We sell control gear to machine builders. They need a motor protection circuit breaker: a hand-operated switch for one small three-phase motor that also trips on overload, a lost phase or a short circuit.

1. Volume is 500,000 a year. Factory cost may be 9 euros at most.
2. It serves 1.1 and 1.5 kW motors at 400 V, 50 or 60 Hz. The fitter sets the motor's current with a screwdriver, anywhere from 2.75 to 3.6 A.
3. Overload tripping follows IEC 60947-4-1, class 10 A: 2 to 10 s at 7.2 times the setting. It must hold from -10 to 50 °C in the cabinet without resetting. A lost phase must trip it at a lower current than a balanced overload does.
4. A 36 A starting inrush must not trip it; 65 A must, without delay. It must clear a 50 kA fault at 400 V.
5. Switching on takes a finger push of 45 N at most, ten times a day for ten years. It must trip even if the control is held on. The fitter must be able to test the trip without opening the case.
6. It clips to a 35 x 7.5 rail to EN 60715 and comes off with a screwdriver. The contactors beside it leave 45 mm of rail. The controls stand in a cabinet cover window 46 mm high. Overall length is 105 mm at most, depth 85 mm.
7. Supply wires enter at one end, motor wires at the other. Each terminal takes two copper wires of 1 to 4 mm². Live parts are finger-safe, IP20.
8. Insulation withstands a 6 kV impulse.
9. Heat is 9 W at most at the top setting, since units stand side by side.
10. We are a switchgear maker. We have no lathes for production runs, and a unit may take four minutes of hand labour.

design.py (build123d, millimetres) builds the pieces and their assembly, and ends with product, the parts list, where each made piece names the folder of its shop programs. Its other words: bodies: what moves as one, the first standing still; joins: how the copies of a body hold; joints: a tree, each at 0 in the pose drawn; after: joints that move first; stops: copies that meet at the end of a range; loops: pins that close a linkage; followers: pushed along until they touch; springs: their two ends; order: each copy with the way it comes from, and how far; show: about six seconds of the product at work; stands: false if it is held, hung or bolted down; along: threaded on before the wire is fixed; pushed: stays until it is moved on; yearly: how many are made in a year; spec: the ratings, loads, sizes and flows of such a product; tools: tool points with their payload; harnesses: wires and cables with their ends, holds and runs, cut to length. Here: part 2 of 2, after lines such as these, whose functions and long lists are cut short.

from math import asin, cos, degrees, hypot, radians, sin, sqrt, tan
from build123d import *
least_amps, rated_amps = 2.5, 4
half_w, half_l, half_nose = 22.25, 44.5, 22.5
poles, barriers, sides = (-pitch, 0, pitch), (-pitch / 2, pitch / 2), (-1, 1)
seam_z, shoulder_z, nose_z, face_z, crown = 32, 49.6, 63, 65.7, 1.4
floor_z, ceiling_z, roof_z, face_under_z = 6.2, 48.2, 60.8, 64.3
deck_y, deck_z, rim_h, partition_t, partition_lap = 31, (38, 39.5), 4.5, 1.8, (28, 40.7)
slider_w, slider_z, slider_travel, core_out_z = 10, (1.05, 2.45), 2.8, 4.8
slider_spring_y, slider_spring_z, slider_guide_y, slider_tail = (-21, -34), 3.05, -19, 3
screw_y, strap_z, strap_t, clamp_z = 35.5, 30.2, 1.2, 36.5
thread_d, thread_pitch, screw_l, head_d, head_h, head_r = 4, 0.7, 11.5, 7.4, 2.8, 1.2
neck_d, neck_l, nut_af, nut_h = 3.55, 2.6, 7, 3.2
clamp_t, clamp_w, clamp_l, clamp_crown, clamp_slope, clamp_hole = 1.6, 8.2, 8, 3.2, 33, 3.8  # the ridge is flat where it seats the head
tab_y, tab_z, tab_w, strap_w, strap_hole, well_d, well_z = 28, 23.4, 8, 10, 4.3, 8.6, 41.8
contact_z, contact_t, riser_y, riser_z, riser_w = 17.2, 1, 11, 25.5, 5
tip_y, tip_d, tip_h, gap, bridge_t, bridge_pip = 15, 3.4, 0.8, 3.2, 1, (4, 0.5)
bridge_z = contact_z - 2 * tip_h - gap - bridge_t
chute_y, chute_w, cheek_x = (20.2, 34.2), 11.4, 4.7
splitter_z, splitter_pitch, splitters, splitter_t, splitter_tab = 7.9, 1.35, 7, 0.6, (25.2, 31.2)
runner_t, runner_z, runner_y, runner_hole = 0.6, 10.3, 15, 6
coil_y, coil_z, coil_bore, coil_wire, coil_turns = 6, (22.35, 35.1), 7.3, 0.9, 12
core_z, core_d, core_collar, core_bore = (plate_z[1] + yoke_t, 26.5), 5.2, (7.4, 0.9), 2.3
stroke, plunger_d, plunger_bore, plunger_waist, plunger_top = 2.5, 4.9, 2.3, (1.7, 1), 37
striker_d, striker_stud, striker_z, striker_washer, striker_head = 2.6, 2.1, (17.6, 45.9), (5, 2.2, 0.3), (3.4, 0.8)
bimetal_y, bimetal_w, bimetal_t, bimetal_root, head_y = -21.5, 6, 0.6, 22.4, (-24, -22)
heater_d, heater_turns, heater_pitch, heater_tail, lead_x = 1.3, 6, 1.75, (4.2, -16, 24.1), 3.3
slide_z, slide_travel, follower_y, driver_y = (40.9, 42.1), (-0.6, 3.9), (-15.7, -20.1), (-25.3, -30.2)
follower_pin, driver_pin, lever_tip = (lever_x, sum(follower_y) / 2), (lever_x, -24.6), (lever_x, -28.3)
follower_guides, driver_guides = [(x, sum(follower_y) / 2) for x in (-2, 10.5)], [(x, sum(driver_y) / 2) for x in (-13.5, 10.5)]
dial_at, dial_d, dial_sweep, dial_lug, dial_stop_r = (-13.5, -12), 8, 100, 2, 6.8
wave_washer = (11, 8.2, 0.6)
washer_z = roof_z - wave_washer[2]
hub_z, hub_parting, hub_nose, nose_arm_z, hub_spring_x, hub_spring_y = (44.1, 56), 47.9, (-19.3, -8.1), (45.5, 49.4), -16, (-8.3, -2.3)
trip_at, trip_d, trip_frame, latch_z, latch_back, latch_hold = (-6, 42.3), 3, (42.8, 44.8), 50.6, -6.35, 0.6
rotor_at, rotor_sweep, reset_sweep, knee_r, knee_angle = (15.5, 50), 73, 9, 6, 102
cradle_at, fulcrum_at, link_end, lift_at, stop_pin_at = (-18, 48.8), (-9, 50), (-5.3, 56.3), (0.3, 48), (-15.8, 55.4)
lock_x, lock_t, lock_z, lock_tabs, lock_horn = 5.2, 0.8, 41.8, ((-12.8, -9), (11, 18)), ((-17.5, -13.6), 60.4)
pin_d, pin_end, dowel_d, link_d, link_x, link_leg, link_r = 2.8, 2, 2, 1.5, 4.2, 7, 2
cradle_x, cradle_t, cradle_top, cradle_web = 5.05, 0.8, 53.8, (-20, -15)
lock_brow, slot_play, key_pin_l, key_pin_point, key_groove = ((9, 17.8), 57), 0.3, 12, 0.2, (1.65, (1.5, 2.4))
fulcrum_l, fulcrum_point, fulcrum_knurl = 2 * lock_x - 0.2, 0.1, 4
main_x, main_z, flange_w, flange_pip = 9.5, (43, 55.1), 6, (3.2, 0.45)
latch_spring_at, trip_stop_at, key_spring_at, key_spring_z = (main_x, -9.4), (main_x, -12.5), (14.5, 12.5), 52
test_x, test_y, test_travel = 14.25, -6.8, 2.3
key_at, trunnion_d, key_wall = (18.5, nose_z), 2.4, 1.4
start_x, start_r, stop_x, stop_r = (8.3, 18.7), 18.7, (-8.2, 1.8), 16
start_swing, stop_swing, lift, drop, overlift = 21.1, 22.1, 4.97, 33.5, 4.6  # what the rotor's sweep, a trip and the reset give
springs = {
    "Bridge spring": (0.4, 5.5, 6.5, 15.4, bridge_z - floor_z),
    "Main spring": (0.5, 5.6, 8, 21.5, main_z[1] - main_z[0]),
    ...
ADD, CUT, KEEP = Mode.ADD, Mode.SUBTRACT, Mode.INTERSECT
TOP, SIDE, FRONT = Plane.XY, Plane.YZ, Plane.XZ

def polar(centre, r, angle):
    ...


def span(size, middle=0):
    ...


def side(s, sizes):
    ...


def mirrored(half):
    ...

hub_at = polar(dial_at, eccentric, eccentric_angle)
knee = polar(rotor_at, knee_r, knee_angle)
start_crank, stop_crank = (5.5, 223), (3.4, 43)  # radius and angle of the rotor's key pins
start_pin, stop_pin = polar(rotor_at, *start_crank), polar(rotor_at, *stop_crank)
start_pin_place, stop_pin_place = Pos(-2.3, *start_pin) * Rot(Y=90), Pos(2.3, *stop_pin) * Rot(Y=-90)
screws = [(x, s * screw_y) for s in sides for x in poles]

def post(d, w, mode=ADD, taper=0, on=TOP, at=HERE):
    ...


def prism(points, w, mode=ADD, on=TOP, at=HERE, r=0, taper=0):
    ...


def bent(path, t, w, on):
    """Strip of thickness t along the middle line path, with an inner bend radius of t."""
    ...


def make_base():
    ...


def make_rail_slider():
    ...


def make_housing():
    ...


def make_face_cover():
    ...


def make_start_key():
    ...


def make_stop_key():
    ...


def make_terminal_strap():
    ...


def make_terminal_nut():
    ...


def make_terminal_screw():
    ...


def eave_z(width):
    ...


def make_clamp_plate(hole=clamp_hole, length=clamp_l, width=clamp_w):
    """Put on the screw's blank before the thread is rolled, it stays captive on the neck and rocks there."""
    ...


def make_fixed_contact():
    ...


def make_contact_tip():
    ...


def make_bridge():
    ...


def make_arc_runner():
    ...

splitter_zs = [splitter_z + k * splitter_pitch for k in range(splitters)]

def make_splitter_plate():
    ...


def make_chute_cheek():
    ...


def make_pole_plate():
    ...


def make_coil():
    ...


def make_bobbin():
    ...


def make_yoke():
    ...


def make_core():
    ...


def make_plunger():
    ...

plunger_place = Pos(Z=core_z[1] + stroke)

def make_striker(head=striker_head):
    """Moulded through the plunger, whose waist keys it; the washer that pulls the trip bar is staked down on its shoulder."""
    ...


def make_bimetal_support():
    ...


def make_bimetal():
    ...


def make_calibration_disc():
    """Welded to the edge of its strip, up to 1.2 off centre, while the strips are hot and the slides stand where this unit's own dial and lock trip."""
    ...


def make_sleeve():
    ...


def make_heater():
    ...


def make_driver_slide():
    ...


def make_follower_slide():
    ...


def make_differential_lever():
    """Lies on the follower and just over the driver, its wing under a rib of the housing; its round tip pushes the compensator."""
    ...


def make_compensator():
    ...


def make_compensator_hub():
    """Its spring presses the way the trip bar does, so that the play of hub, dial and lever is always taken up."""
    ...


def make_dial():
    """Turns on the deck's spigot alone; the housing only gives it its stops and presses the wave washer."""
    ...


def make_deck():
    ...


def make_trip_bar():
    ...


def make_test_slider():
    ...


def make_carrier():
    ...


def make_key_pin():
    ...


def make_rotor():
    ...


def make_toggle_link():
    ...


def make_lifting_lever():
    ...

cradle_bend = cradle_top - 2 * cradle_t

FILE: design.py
cradle_cheek = [(cradle_web[1], cradle_bend - 0.6), (-13.5, cradle_bend - 0.6), (latch_back - 0.4, latch_z + 1.8), (latch_back + latch_hold - 0.15, latch_z + 0.6), (latch_back + latch_hold, latch_z),
                (latch_back - 0.5, latch_z), (latch_back - 0.5, 48.9), (-8.2, 47.7), *(polar(cradle_at, 2.8, angle) for angle in (-70, -110, -150, -190)), (cradle_web[0], cradle_bend - 0.6)]


def make_latch_lever():
    x = cradle_x - cradle_t / 2
    with BuildPart() as cradle:
        bent(mirrored([(-x, cradle_bend - 1), (-x, cradle_top - cradle_t / 2)]), cradle_t, side(-1, cradle_web), FRONT)
        for s in sides:
            prism(cradle_cheek, span(cradle_t, s * x), on=SIDE)
        post(pin_d + 0.1, span(12), CUT, on=SIDE, at=[cradle_at])
        post(dowel_d + 0.1, span(12), CUT, on=SIDE, at=[fulcrum_at])
    return cradle.part


frame_pins = (rotor_at, cradle_at, stop_pin_at)
flange_bend, flange_x, flange_seats = main_z[1] - lock_t, main_x + 3, {-1: [0], 1: [latch_spring_at[1], 0]}
tab_foot, notch = deck_z[1] - 0.2, span(trip_d + 0.2, trip_at[0])


def flange_y(s):
    """The flange seats a main spring, and on the right the latch spring too."""
    return flange_seats[s][0] - flange_w / 2, flange_w / 2


def lock_outline(s):
    root = flange_bend - 0.6
    return [(flange_y(s)[0], root), (lock_horn[0][1], root), *[(y, lock_horn[1]) for y in reversed(lock_horn[0])], (-20.8, 57), (-20.8, 46.3), (-16.5, 46.3), (lock_tabs[0][0], 43),
            (lock_tabs[0][0], tab_foot), (lock_tabs[0][1], tab_foot), (lock_tabs[0][1], lock_z), (notch[0], lock_z), (notch[0], trip_at[1] + 1.6), (notch[1], trip_at[1] + 1.6),
            (notch[1], lock_z), (-2.8, lock_z), (-2.8, 49.2), (7, 49.2), (7, lock_z), (lock_tabs[1][0], lock_z), (lock_tabs[1][0], tab_foot), (lock_tabs[1][1], tab_foot),
            (lock_tabs[1][1], lock_z), (20.8, lock_z), (20.8, 54), *[(y, lock_brow[1]) for y in reversed(lock_brow[0])], (5, root), (flange_y(s)[1], root)]


def slot_sweep(crank):
    """First angle and sweep of the slot for a rotor pin, less the pin's play."""
    play = degrees(slot_play / crank[0])
    return crank[1] - reset_sweep + play, reset_sweep + rotor_sweep - 2 * play


def lock_plate(s, crank):
    """Side s of the lock frame. Its curved slot stops the rotor's pin past centre and leaves room for the reset."""
    x, z, seats = s * (lock_x + lock_t / 2), main_z[1] + lock_t / 2, [(s * main_x, y) for y in flange_seats[s]]
    with BuildPart() as plate:
        bent([(x, flange_bend - 1), (x, z), (s * flange_x, z)], lock_t, side(-1, flange_y(s)), FRONT)
        prism(lock_outline(s), span(lock_t, x), on=SIDE)
        post(flange_pip[0], (main_z[1], main_z[1] - flange_pip[1]), at=seats)
        post(flange_pip[0], (main_z[1] + lock_t, main_z[1] + lock_t - flange_pip[1]), CUT, at=seats)
        post(pin_end + 0.05, span(2, x), CUT, on=SIDE, at=frame_pins)
        with BuildSketch(SIDE.offset(x)):
            with BuildLine(mode=Mode.PRIVATE) as arc:
                CenterArc(rotor_at, crank[0], *slot_sweep(crank))
            SlotArc(arc.wire(), dowel_d + 2 * slot_play)
        extrude(amount=1, both=True, mode=CUT)
    return plate.part


def make_left_lock_plate():
    return lock_plate(-1, stop_crank)


def make_right_lock_plate():
    return lock_plate(1, start_crank)


rivet_head = (2.8, 0.4)


def make_frame_pin():
    with BuildPart() as pin:
        post(pin_d, span(2 * lock_x))
        for s in sides:
            post(pin_end, (s * lock_x, s * (lock_x + lock_t)))
            post(rivet_head[0], (s * (lock_x + lock_t), s * (lock_x + lock_t + rivet_head[1])))
    return pin.part


def make_dowel(length, point):
    with BuildPart() as dowel:
        post(dowel_d, (0, length))
        chamfer(dowel.edges().filter_by(GeomType.CIRCLE), point)
    return dowel.part


def make_fulcrum_pin():
    """Knurled in its middle and pressed through the lifting lever, it turns in both cheeks of the latch lever."""
    return make_dowel(fulcrum_l, fulcrum_point)


def make_washer(outer, bore, height):
    with BuildPart() as washer:
        post(outer, (0, height))
        post(bore, (0, height), CUT)
    return washer.part


def make_spring(name):
    wire_d, outer, _, _, fitted = springs[name]
    with BuildPart() as spring:
        post(outer, (0, fitted))
        post(outer - 2 * wire_d, (0, fitted), CUT)
    return spring.part


if __name__ == "__main__":
    ends = [Pos(x, 0) * Rot(Z=turn) for turn in (180, 0) for x in poles]
    each, coils, along_x = [Pos(x, 0) for x in poles], [Pos(x, coil_y) for x in poles], Rot(Y=90)
    strap, screw, clamp, contact, tip = make_terminal_strap(), make_terminal_screw(), make_clamp_plate(), make_fixed_contact(), make_contact_tip()
    splitter, cheek, pin = make_splitter_plate(), make_chute_cheek(), make_frame_pin()

    def copies(piece, places):
        return [place * piece for place in places]

    assembly = Compound(children=[
        Location() * make_base(),  # Base-1
        Location() * make_housing(),  # Housing-1
        Location() * make_face_cover(),  # Face cover-1
        Location() * make_deck(),  # Deck-1
        Pos(0, *key_at) * make_start_key(),  # Start key-1
        Pos(0, *key_at) * Rot(X=stop_swing) * make_stop_key(),  # Stop key-1
        Location() * make_rail_slider(),  # Rail slider-1
        Pos(0, slider_spring_y[0], slider_spring_z) * Rot(X=90) * make_spring("Slider spring"),  # Slider spring-1
        *copies(strap, ends),  # Terminal strap
        *copies(make_terminal_nut(), [Pos(*at, strap_z - nut_h) for at in screws]),  # Terminal nut
        *copies(screw, [Pos(*at, clamp_z) for at in screws]),  # Terminal screw
        *copies(clamp, [Pos(*at, clamp_z) for at in screws]),  # Clamp plate
        *copies(make_pole_plate(), each),  # Pole plate
        *copies(contact, ends),  # Fixed contact
        *copies(tip, [end * Pos(0, tip_y, contact_z) * Rot(X=180) for end in ends] + [end * Pos(0, tip_y, bridge_z + bridge_t) for end in ends]),  # Contact tip
        *copies(make_bridge(), [Pos(x, 0, bridge_z) for x in poles]),  # Bridge
        *copies(make_spring("Bridge spring"), [Pos(x, 0, floor_z) for x in poles]),  # Bridge spring
        *copies(make_arc_runner(), each),  # Arc runner
        *copies(splitter, [end * Pos(Z=z) for end in ends for z in splitter_zs]),  # Splitter plate
        *copies(cheek, [end * Pos(X=x) for end in ends for x in (-chute_w / 2, cheek_x)]),  # Chute cheek
        *copies(make_coil(), coils),  # Coil
        *copies(make_bobbin(), coils),  # Bobbin
        *copies(make_yoke(), coils),  # Yoke
        *copies(make_core(), [at * Pos(Z=core_z[0]) for at in coils]),  # Core
        *copies(make_plunger(), [at * plunger_place for at in coils]),  # Plunger
        *copies(make_striker(), coils),  # Striker
        *copies(make_washer(*striker_washer), [at * Pos(Z=striker_z[1]) for at in coils]),  # Striker washer
        *copies(make_spring("Plunger spring"), [at * Pos(Z=deck_z[1]) for at in coils]),  # Plunger spring
        *copies(make_bimetal_support(), each),  # Bimetal support
        *copies(make_bimetal(), each),  # Bimetal
        *copies(make_calibration_disc(), [Pos(x, head_y[1], sum(slide_z) / 2) * Rot(X=-90) for x in poles]),  # Calibration disc
        *copies(make_sleeve(), each),  # Sleeve
        *copies(make_heater(), each),  # Heater
        Location() * make_driver_slide(),  # Driver slide-1
        Location() * make_follower_slide(),  # Follower slide-1
        Location() * make_differential_lever(),  # Differential lever-1
        Location() * make_compensator(),  # Compensator-1
        Location() * make_compensator_hub(),  # Compensator hub-1
        Pos(hub_spring_x, hub_spring_y[1], hub_parting) * Rot(X=90) * make_spring("Compensator spring"),  # Compensator spring-1
        Pos(*dial_at) * make_dial(),  # Dial-1
        Pos(*dial_at, washer_z) * make_washer(*wave_washer),  # Wave washer-1
        Location() * make_trip_bar(),  # Trip bar-1
        Pos(*latch_spring_at, trip_at[1] + 1) * make_spring("Latch spring"),  # Latch spring-1
        Location() * make_test_slider(),  # Test slider-1
        Location() * make_carrier(),  # Carrier-1
        *copies(make_spring("Main spring"), [Pos(s * main_x, 0, main_z[0]) for s in sides]),  # Main spring
        Location() * make_left_lock_plate(),  # Left lock plate-1
        Location() * make_right_lock_plate(),  # Right lock plate-1
        *copies(pin, [Pos(0, *at) * along_x for at in frame_pins]),  # Frame pin
        Location() * make_rotor(),  # Rotor-1
        start_pin_place * make_key_pin(),  # Start pin-1
        stop_pin_place * make_key_pin(),  # Stop pin-1
        Location() * make_toggle_link(),  # Toggle link-1
        Location() * make_lifting_lever(),  # Lifting lever-1
        Pos(-fulcrum_l / 2, *fulcrum_at) * along_x * make_fulcrum_pin(),  # Fulcrum pin-1
        Location() * make_latch_lever(),  # Latch lever-1
        Pos(*key_spring_at, key_spring_z) * make_spring("Key spring"),  # Key spring-1
    ])

grey, natural, glass_filled = "#6f7880 plastic", "#d9d4c4 plastic", "PA6-GF30 V0"
made = {
    (glass_filled, grey): ["Base", "Housing"],
    (glass_filled, "#5a6268 plastic"): ["Deck", "Pole plate"],
    (glass_filled, natural): ["Chute cheek", "Bobbin", "Striker", "Carrier", "Rotor", "Lifting lever"],
    (glass_filled, "#262626 plastic"): ["Start key", "Test slider"],
    (glass_filled, "#e0362c plastic"): ["Stop key"],
    ("PC V0", "#f4f2ea plastic"): ["Face cover"],
    ("PBT-GF30 V0 with PTFE", natural): ["Trip bar"],
    ("PBT-GF30 V0", natural): ["Differential lever", "Compensator hub", "Dial"],
    ("PPS-GF40", "#8a6f4d plastic"): ["Driver slide", "Follower slide"],
    ("acetal (POM)", "#565d63 plastic"): ["Rail slider"],
    ("copper ETP", "copper"): ["Terminal strap", "Fixed contact", "Bridge"],
    ("copper winding", "copper"): ["Coil"],
    ("silver contact AgNi", "silver"): ["Contact tip"],
    ("steel C45", "zinc steel"): ["Clamp plate"],
    ("steel DC01", "zinc steel"): ["Yoke", "Left lock plate", "Right lock plate", "Latch lever"],
    ("steel DC01", "nickel"): ["Splitter plate", "Arc runner"],
    ("steel DC01", "steel"): ["Bimetal support", "Calibration disc"],
    ("bolt steel 23MnB4", "zinc steel"): ["Terminal screw", "Start pin", "Stop pin", "Fulcrum pin"],
    ("cold-heading steel C10C", "zinc steel"): ["Core", "Plunger", "Frame pin"],
    ("bimetal strip steel", "steel"): ["Bimetal", "Compensator"],
    ("nichrome", "steel"): ["Heater"],
    ("stainless steel 304", "stainless steel"): ["Toggle link"],
    ("spring steel", "steel"): list(springs),
}
pieces = {name: {"folder": name.lower().replace(" ", "_"), "material": material, "finish": finish} for (material, finish), names in made.items() for name in names}
pieces |= {name: {"bought": size} for name, size in {"Terminal nut": "ISO4032 M4", "Striker washer": "ISO7089 M2"}.items()}
pieces["Start pin"]["folder"] = pieces["Stop pin"]["folder"] = "key_pin"
pieces["Wave washer"] = {"bought": "wave spring washer 8.2 x 11 x 0.12, free 1.3, 6 N at 0.6", "material": "stainless spring steel 301", "grams": 0.05}
pieces["Sleeve"] = {"bought": "braided silica-fibre sleeving 4 x 0.3", "material": "silica glass", "finish": "#eee8d8 plastic", "grams": 0.07}
pieces["Frame pin"]["set"] = pieces["Striker"]["set"] = True  # riveted, heat staked
pieces["Terminal screw"]["threads"] = [{"male": True, "d": thread_d, "pitch": thread_pitch, "from": [0, 0, -neck_l], "to": [0, 0, -screw_l]}]

X, Y, Z, LEFT, DOWN = [1, 0, 0], [0, 1, 0], [0, 0, 1], [-1, 0, 0], [0, 0, -1]
three, six = (1, 2, 3), range(1, 7)  # of six like copies, 1 to 3 lie at the load end and 4 to 6 at the line end
screw_turns = [round(mm / thread_pitch * 360) for mm in (strap_z + strap_t - clamp_z - eave_z(clamp_w) + clamp_t / 2 * cos(radians(clamp_slope)), well_z - clamp_z - head_h)]
bend_angle = 7.3


def every(piece, numbers=three):
    return [f"{piece}-{n}" for n in numbers]


def joint(name, kind, on, at, axis, limits=None, **more):
    return {"name": name, "type": kind, "on": on, "moves": name, "at": list(at), "axis": axis, **({"range": limits} if limits else {}), **more}


def spring(copy, start, end):
    return {"copy": copy, "from": [start[0], list(start[1:])], "to": [end[0], list(end[1:])]}


def put(copies, way=Z, travel=45, **more):
    return {"put": copies if isinstance(copies, list) else [copies], "from": way, "travel": travel, **more}


def group(name, first, *steps):
    return {"group": name, "steps": [{"put": [first]}, *steps]}


def chute_plates(n):
    return every("Splitter plate", range(splitters * (n - 1) + 1, splitters * n + 1))


def pole_groups(n):
    line = n + 3
    return [
        group(f"plunger {n}", f"Plunger-{n}", put(f"Striker-{n}")),
        group(f"line {n}", f"Fixed contact-{line}", put(f"Contact tip-{line}", DOWN), put(f"Coil-{n}"), put(f"Terminal strap-{line}", Y),
              put(f"Bobbin-{n}", DOWN), put(f"@plunger {n}", DOWN), put(f"Core-{n}", DOWN), put(f"Yoke-{n}", X)),
        group(f"load {n}", f"Fixed contact-{n}", put(f"Contact tip-{n}", DOWN), put(f"Bimetal support-{n}"), put(f"Bimetal-{n}", LEFT), put(f"Sleeve-{n}"),
              put(f"Heater-{n}"), put(f"Terminal strap-{n}", [0, -1, 0])),
        group(f"pole {n}", f"Pole plate-{n}", put(every("Terminal nut", (n, line))), put(f"@line {n}", X), put(f"@load {n}", LEFT)),
    ]


product = {
    "name": "Motor protection circuit breaker",
    "yearly": 500000,
    "pieces": pieces,
    "bodies": {
        "frame": ["Base-1"], "start": ["Start key-1"], "stop": ["Stop key-1"], "rotor": ["Rotor-1", "Start pin-1", "Stop pin-1"], "link": ["Toggle link-1"],
        "latch lever": ["Latch lever-1"], "lifting lever": ["Lifting lever-1", "Fulcrum pin-1"], "carrier": ["Carrier-1"], "trip bar": ["Trip bar-1"],
        "test": ["Test slider-1"], "driver": ["Driver slide-1"], "follower": ["Follower slide-1"], "differential": ["Differential lever-1"],
        "dial": ["Dial-1"], "compensator": ["Compensator hub-1", "Compensator-1"], "rail catch": ["Rail slider-1"],
        **{f"bridge {n}": [f"Bridge-{n}", *every("Contact tip", (n + 6, n + 9))] for n in three},
        **{f"heat {n}": [f"Bimetal-{n}", f"Calibration disc-{n}", f"Sleeve-{n}", f"Heater-{n}"] for n in three},
        **{f"plunger {n}": [f"Plunger-{n}", f"Striker-{n}", f"Striker washer-{n}"] for n in three},
        **{f"screw {n}": [f"Terminal screw-{n}"] for n in six}, **{f"clamp {n}": [f"Clamp plate-{n}"] for n in six},
    },
    "joins": [
        ["Deck-1", "Base-1", "snap"], ["Housing-1", "Base-1", "snap"], ["Face cover-1", "Housing-1", "snap"], ["Rail slider-1", "Base-1", "snap"],
        # Tips and supports are brazed between electrodes, not in a furnace
        *[[f"Contact tip-{n}", f"Fixed contact-{n}", "braze"] for n in six], *[[f"Contact tip-{n + 6}", f"Bridge-{(n - 1) % 3 + 1}", "braze"] for n in six],
        *[[wedged, "Base-1", "press"] for wedged in every("Fixed contact", six) + every("Pole plate")],
        # The tabs' grip only keeps a stack together until it lies shut in its pocket
        *[[plate, cheek, "press"] for n in six for plate in chute_plates(n) for cheek in every("Chute cheek", (2 * n - 1, 2 * n))],
        # The discs are laser welded; the other welds are resistance welds
        *[join for n in three for join in (
            [f"Coil-{n}", f"Fixed contact-{n + 3}", "weld"], [f"Coil-{n}", f"Terminal strap-{n + 3}", "weld"], [f"Bimetal support-{n}", f"Fixed contact-{n}", "braze"],
            [f"Bimetal-{n}", f"Bimetal support-{n}", "weld"], [f"Heater-{n}", f"Bimetal-{n}", "weld"], [f"Calibration disc-{n}", f"Bimetal-{n}", "weld"],
            [f"Striker-{n}", f"Plunger-{n}", "overmould"], [f"Striker-{n}", f"Striker washer-{n}", "stake"])],
        # The lock's tabs locate it in the deck; the housing holds it down
        *[[held, plate, how] for plate in ("Left lock plate-1", "Right lock plate-1") for held, how in [*((pin, "stake") for pin in every("Frame pin")), ("Deck-1", "press")]],
        ["Fulcrum pin-1", "Lifting lever-1", "press"], ["Rotor-1", "Start pin-1", "overmould"], ["Rotor-1", "Stop pin-1", "overmould"], ["Compensator hub-1", "Compensator-1", "overmould"],
    ],
    "joints": [
        joint("start", "hinge", "frame", (sum(start_x) / 2, *key_at), X, [0, start_swing], after={"latch lever": 0}),
        joint("rotor", "hinge", "frame", (0, *rotor_at), X),
        joint("stop", "hinge", "frame", (sum(stop_x) / 2, *key_at), X),
        joint("link", "hinge", "rotor", (0, *knee), X),
        joint("latch lever", "hinge", "frame", (0, *cradle_at), LEFT, [-overlift, drop], after={"test": test_travel, "start": start_swing}, holds_by=["Trip bar-1", "Latch lever-1"]),
        joint("lifting lever", "hinge", "latch lever", (0, *fulcrum_at), X),
        joint("carrier", "slide", "frame", (0, 0, deck_z[0]), Z, [0, lift], after={"latch lever": 0}),
        joint("trip bar", "hinge", "frame", (0, *trip_at), LEFT, [0, 17]),
        joint("test", "slide", "frame", (test_x, test_y, nose_z), Y, [0, test_travel]),
        joint("dial", "hinge", "frame", (*dial_at, hub_parting), Z, [0, dial_sweep], holds_by=["Wave washer-1", "Dial-1"]),
        joint("driver", "slide", "frame", (*driver_guides[1], slide_z[0]), LEFT, list(slide_travel)),
        joint("follower", "slide", "frame", (*follower_guides[0], slide_z[0]), LEFT, list(slide_travel)),
        joint("differential", "hinge", "follower", (*follower_pin, slide_z[0]), DOWN, [-8, 30]),
        joint("compensator", "hinge", "dial", (*hub_at, hub_parting), DOWN, [-3, dial_sweep + 18]),  # it swings 15 degrees; the rest is the dial turning in it
        joint("rail catch", "slide", "frame", (0, slider_guide_y, slider_z[1]), [0, -1, 0], [0, slider_travel]),
        *[joint(f"bridge {n}", "slide", "frame", (x, 0, bridge_z), Z, [runner_z + runner_t - bridge_z, gap]) for n, x in zip(three, poles)],
        *[joint(f"plunger {n}", "slide", "frame", (x, coil_y, plunger_top), DOWN, [0, stroke], holds_by="load") for n, x in zip(three, poles)],
        *[joint(f"heat {n}", "hinge", "frame", (x, bimetal_y, bimetal_root), [0, -1, 0], [0, bend_angle], flexes=f"Bimetal-{n}", holds_by="load") for n, x in zip(three, poles)],
        *[joint(f"screw {n}", "screw", "frame", (*at, strap_z), Z, screw_turns, pitch=thread_pitch) for n, at in zip(six, screws)],
        # A clamp also rocks in its play between head and thread
        *[joint(f"clamp {n}", "slide", "frame", (*at, clamp_z), Z, [turn * thread_pitch / 360 for turn in screw_turns]) for n, at in zip(six, screws)],
    ],
    "loops": [
        {"between": ["start", "rotor"], "type": "slot", "at": [start_x[0], *start_pin], "axis": X, "along": Z},
        {"between": ["stop", "rotor"], "type": "slot", "at": [stop_x[0], *stop_pin], "axis": X, "along": [0, *polar((0, 0), 1, 90 + stop_swing)]},
        {"between": ["link", "lifting lever"], "at": [0, *link_end], "axis": X},
        {"between": ["carrier", "lifting lever"], "type": "slot", "at": [0, *lift_at], "axis": X, "along": Y},
        *[{"between": [f"screw {n}", f"clamp {n}"], "at": [*at, clamp_z - 1], "axis": Z} for n, at in zip(six, screws)],
    ],
    "followers": [
        {"joint": "driver", "between": ["Driver slide-1", *every("Calibration disc")], "toward": -1},
        {"joint": "follower", "between": ["Follower slide-1", *every("Calibration disc")], "toward": 1},
        {"joint": "differential", "between": ["Differential lever-1", "Driver slide-1"], "pushed": True},
        {"joint": "compensator", "between": ["Compensator-1", "Differential lever-1"], "toward": -1},
        {"joint": "trip bar", "between": ["Trip bar-1", "Test slider-1", "Compensator hub-1", *every("Striker washer")], "toward": -1},
        *[{"joint": f"bridge {n}", "between": [f"Bridge-{n}", "Carrier-1", f"Striker-{n}"], "toward": 1} for n in three],
    ],
    "stops": [{"joint": name, "at": at, "between": [a, b]} for name, at, a, b in [
        ("start", start_swing, "Start pin-1", "Right lock plate-1"), ("carrier", 0, "Carrier-1", "Deck-1"), ("trip bar", 0, "Trip bar-1", "Deck-1"),
        ("latch lever", -overlift, "Latch lever-1", "Frame pin-3"), ("rail catch", 0, "Rail slider-1", "Base-1"), ("rail catch", slider_travel, "Rail slider-1", "Base-1"),
        ("test", 0, "Test slider-1", "Housing-1"), ("test", test_travel, "Test slider-1", "Housing-1"), ("dial", 0, "Dial-1", "Housing-1"), ("dial", dial_sweep, "Dial-1", "Housing-1"),
        *[(f"bridge {n}", gap, f"Contact tip-{n + 6}", f"Contact tip-{n}") for n in three],
        *[(f"plunger {n}", at, f"Plunger-{n}", f"{piece}-{n}") for n in three for at, piece in ((0, "Bobbin"), (stroke, "Core"))]]],
    "springs": [
        *[spring(f"Bridge spring-{n}", ("frame", x, 0, floor_z), (f"bridge {n}", x, 0, bridge_z)) for n, x in zip(three, poles)],
        *[spring(f"Plunger spring-{n}", ("frame", x, coil_y, deck_z[1]), (f"plunger {n}", x, coil_y, striker_z[1])) for n, x in zip(three, poles)],
        *[spring(f"Main spring-{n}", ("carrier", s * main_x, 0, main_z[0]), ("frame", s * main_x, 0, main_z[1])) for n, s in zip(three, sides)],
        spring("Latch spring-1", ("trip bar", *latch_spring_at, trip_at[1] + 1), ("frame", *latch_spring_at, main_z[1])),
        spring("Key spring-1", ("frame", *key_spring_at, key_spring_z), ("start", *key_spring_at, key_at[1])),
        spring("Compensator spring-1", ("frame", hub_spring_x, hub_spring_y[1], hub_parting), ("compensator", hub_spring_x, hub_spring_y[0], hub_parting)),
        spring("Slider spring-1", ("rail catch", 0, slider_spring_y[0], slider_spring_z), ("frame", 0, slider_spring_y[1], slider_spring_z)),
    ],
    "harnesses": [
        {"name": f"Heater lead {n}", "after": f"Terminal strap-{n}",
         "ends": {"heater": {"on": f"Heater-{n}", "by": "weld", "at": [x + lead_x, heater_tail[1] - heater_d / 2, heater_tail[2]], "out": [0, -1, 0]},
                  "terminal": {"on": f"Terminal strap-{n}", "by": "weld", "at": [x + lead_x, -tab_y, heater_tail[2]], "out": Y}},
         "runs": [["heater", 9.4, "terminal"]], "wires": [[f"T{n}", "heater.1", "terminal.1", "0.5 mm2 PTFE white", rated_amps]]} for n, x in zip(three, poles)],
    # Rotor, hub and strikers are moulded round their inserts, not put on
    "order": [
        *[group(f"chute {n}", f"Chute cheek-{2 * n - 1}", put(chute_plates(n), X if n > 3 else LEFT), put(f"Chute cheek-{2 * n}", X if n > 3 else LEFT)) for n in six],
        *[group(f"bridge {n}", f"Bridge-{n}", put(every("Contact tip", (n + 6, n + 9)))) for n in three],
        *[step for n in three for step in pole_groups(n)],
        *[group(f"clamp {n}", f"Terminal screw-{n}", put(f"Clamp plate-{n}", DOWN)) for n in six],
        group("rotor", "Start pin-1", put("Rotor-1", LEFT), put("Stop pin-1", LEFT)),
        group("levers", "Latch lever-1", put("Lifting lever-1", Y), put("Fulcrum pin-1", X), put("Carrier-1", Y)),
        group("lock", "Left lock plate-1", put(every("Frame pin"), X), put("@rotor", X), put("@levers", X), put("Toggle link-1", X), put("Right lock plate-1", X),
              put("Main spring-1", LEFT), put("Main spring-2", X)),
        group("compensator", "Compensator-1", put("Compensator hub-1"), put("Compensator spring-1", Y), put("Dial-1")),
        group("catch", "Rail slider-1", put("Slider spring-1")),
        {"put": ["Base-1"]}, {"put": ["@catch"], "path": [[0, 30.5, 0], [0, 0, -10]]},
        put(every("Arc runner")), put(every("Bridge spring")), put([f"@bridge {n}" for n in three]), put([f"@chute {n}" for n in six]), put([f"@pole {n}" for n in three]),
        put([f"@clamp {n}" for n in six]), put("Deck-1"), put("Follower slide-1"), put("Driver slide-1"), put("Differential lever-1"), put("Trip bar-1"),
        put(every("Plunger spring")), put(every("Striker washer")), put("@lock", travel=60), put("Latch spring-1", X), put("@compensator"),
        put(every("Calibration disc")),  # the calibration: all that sets the trip point is in place, and the housing is no part of it
        put(["Wave washer-1", "Key spring-1"]), put("Housing-1"), put("Test slider-1"), put("Start key-1"), {"put": ["Stop key-1"], "path": [[0, *polar((0, 0), 3, 90 + stop_swing)], [0, 0, 20]]}, put("Face cover-1"),
    ],
    "show": [
        *[{"move": {"dial": angle}, "seconds": 0.4} for angle in (dial_sweep, 0)],
        *[{"move": {"start": angle, "latch lever": 0}, "seconds": 0.8} for angle in (start_swing, 0, start_swing)],
        {"move": {f"heat {n}": bend_angle for n in three}, "seconds": 1.2},
        {"move": {"carrier": 0, "start": start_swing}, "seconds": 0.3},
        {"move": {"start": 0, "carrier": 0}, "seconds": 0.6},
        {"move": {f"heat {n}": 0 for n in three}, "seconds": 0.8},
    ],
    "stands": True,
    "spec": {
        "size": [2 * half_w, 2 * half_l + slider_tail, 77], "grams": 235, "volts": 690, "amps": rated_amps, "hz": 50, "ka": 3, "bil_kv": 6, "ip": 20,
        "watts_lost": 7.5,
        "hot": {heater: 190 for heater in every("Heater")},
        "mates": [["Base-1", "DIN foot"]],
        "swap": {"pull": Z, "grip": "Housing-1", "release": "rail catch", "live": False, "tools": True},
        "work": [{"drive": "start", "by": "finger", "out": "bridge 2", "travel": gap}, {"drive": "test", "by": "finger", "out": "trip bar", "travel": 7}],
        "loads": [{"joint": "start", "newtons": 50}, {"joint": "screw 1", "newton_metres": 1.7}, {"on": "Terminal strap-2", "newtons": 80, "way": [0, -1, 0]}],
    },
}
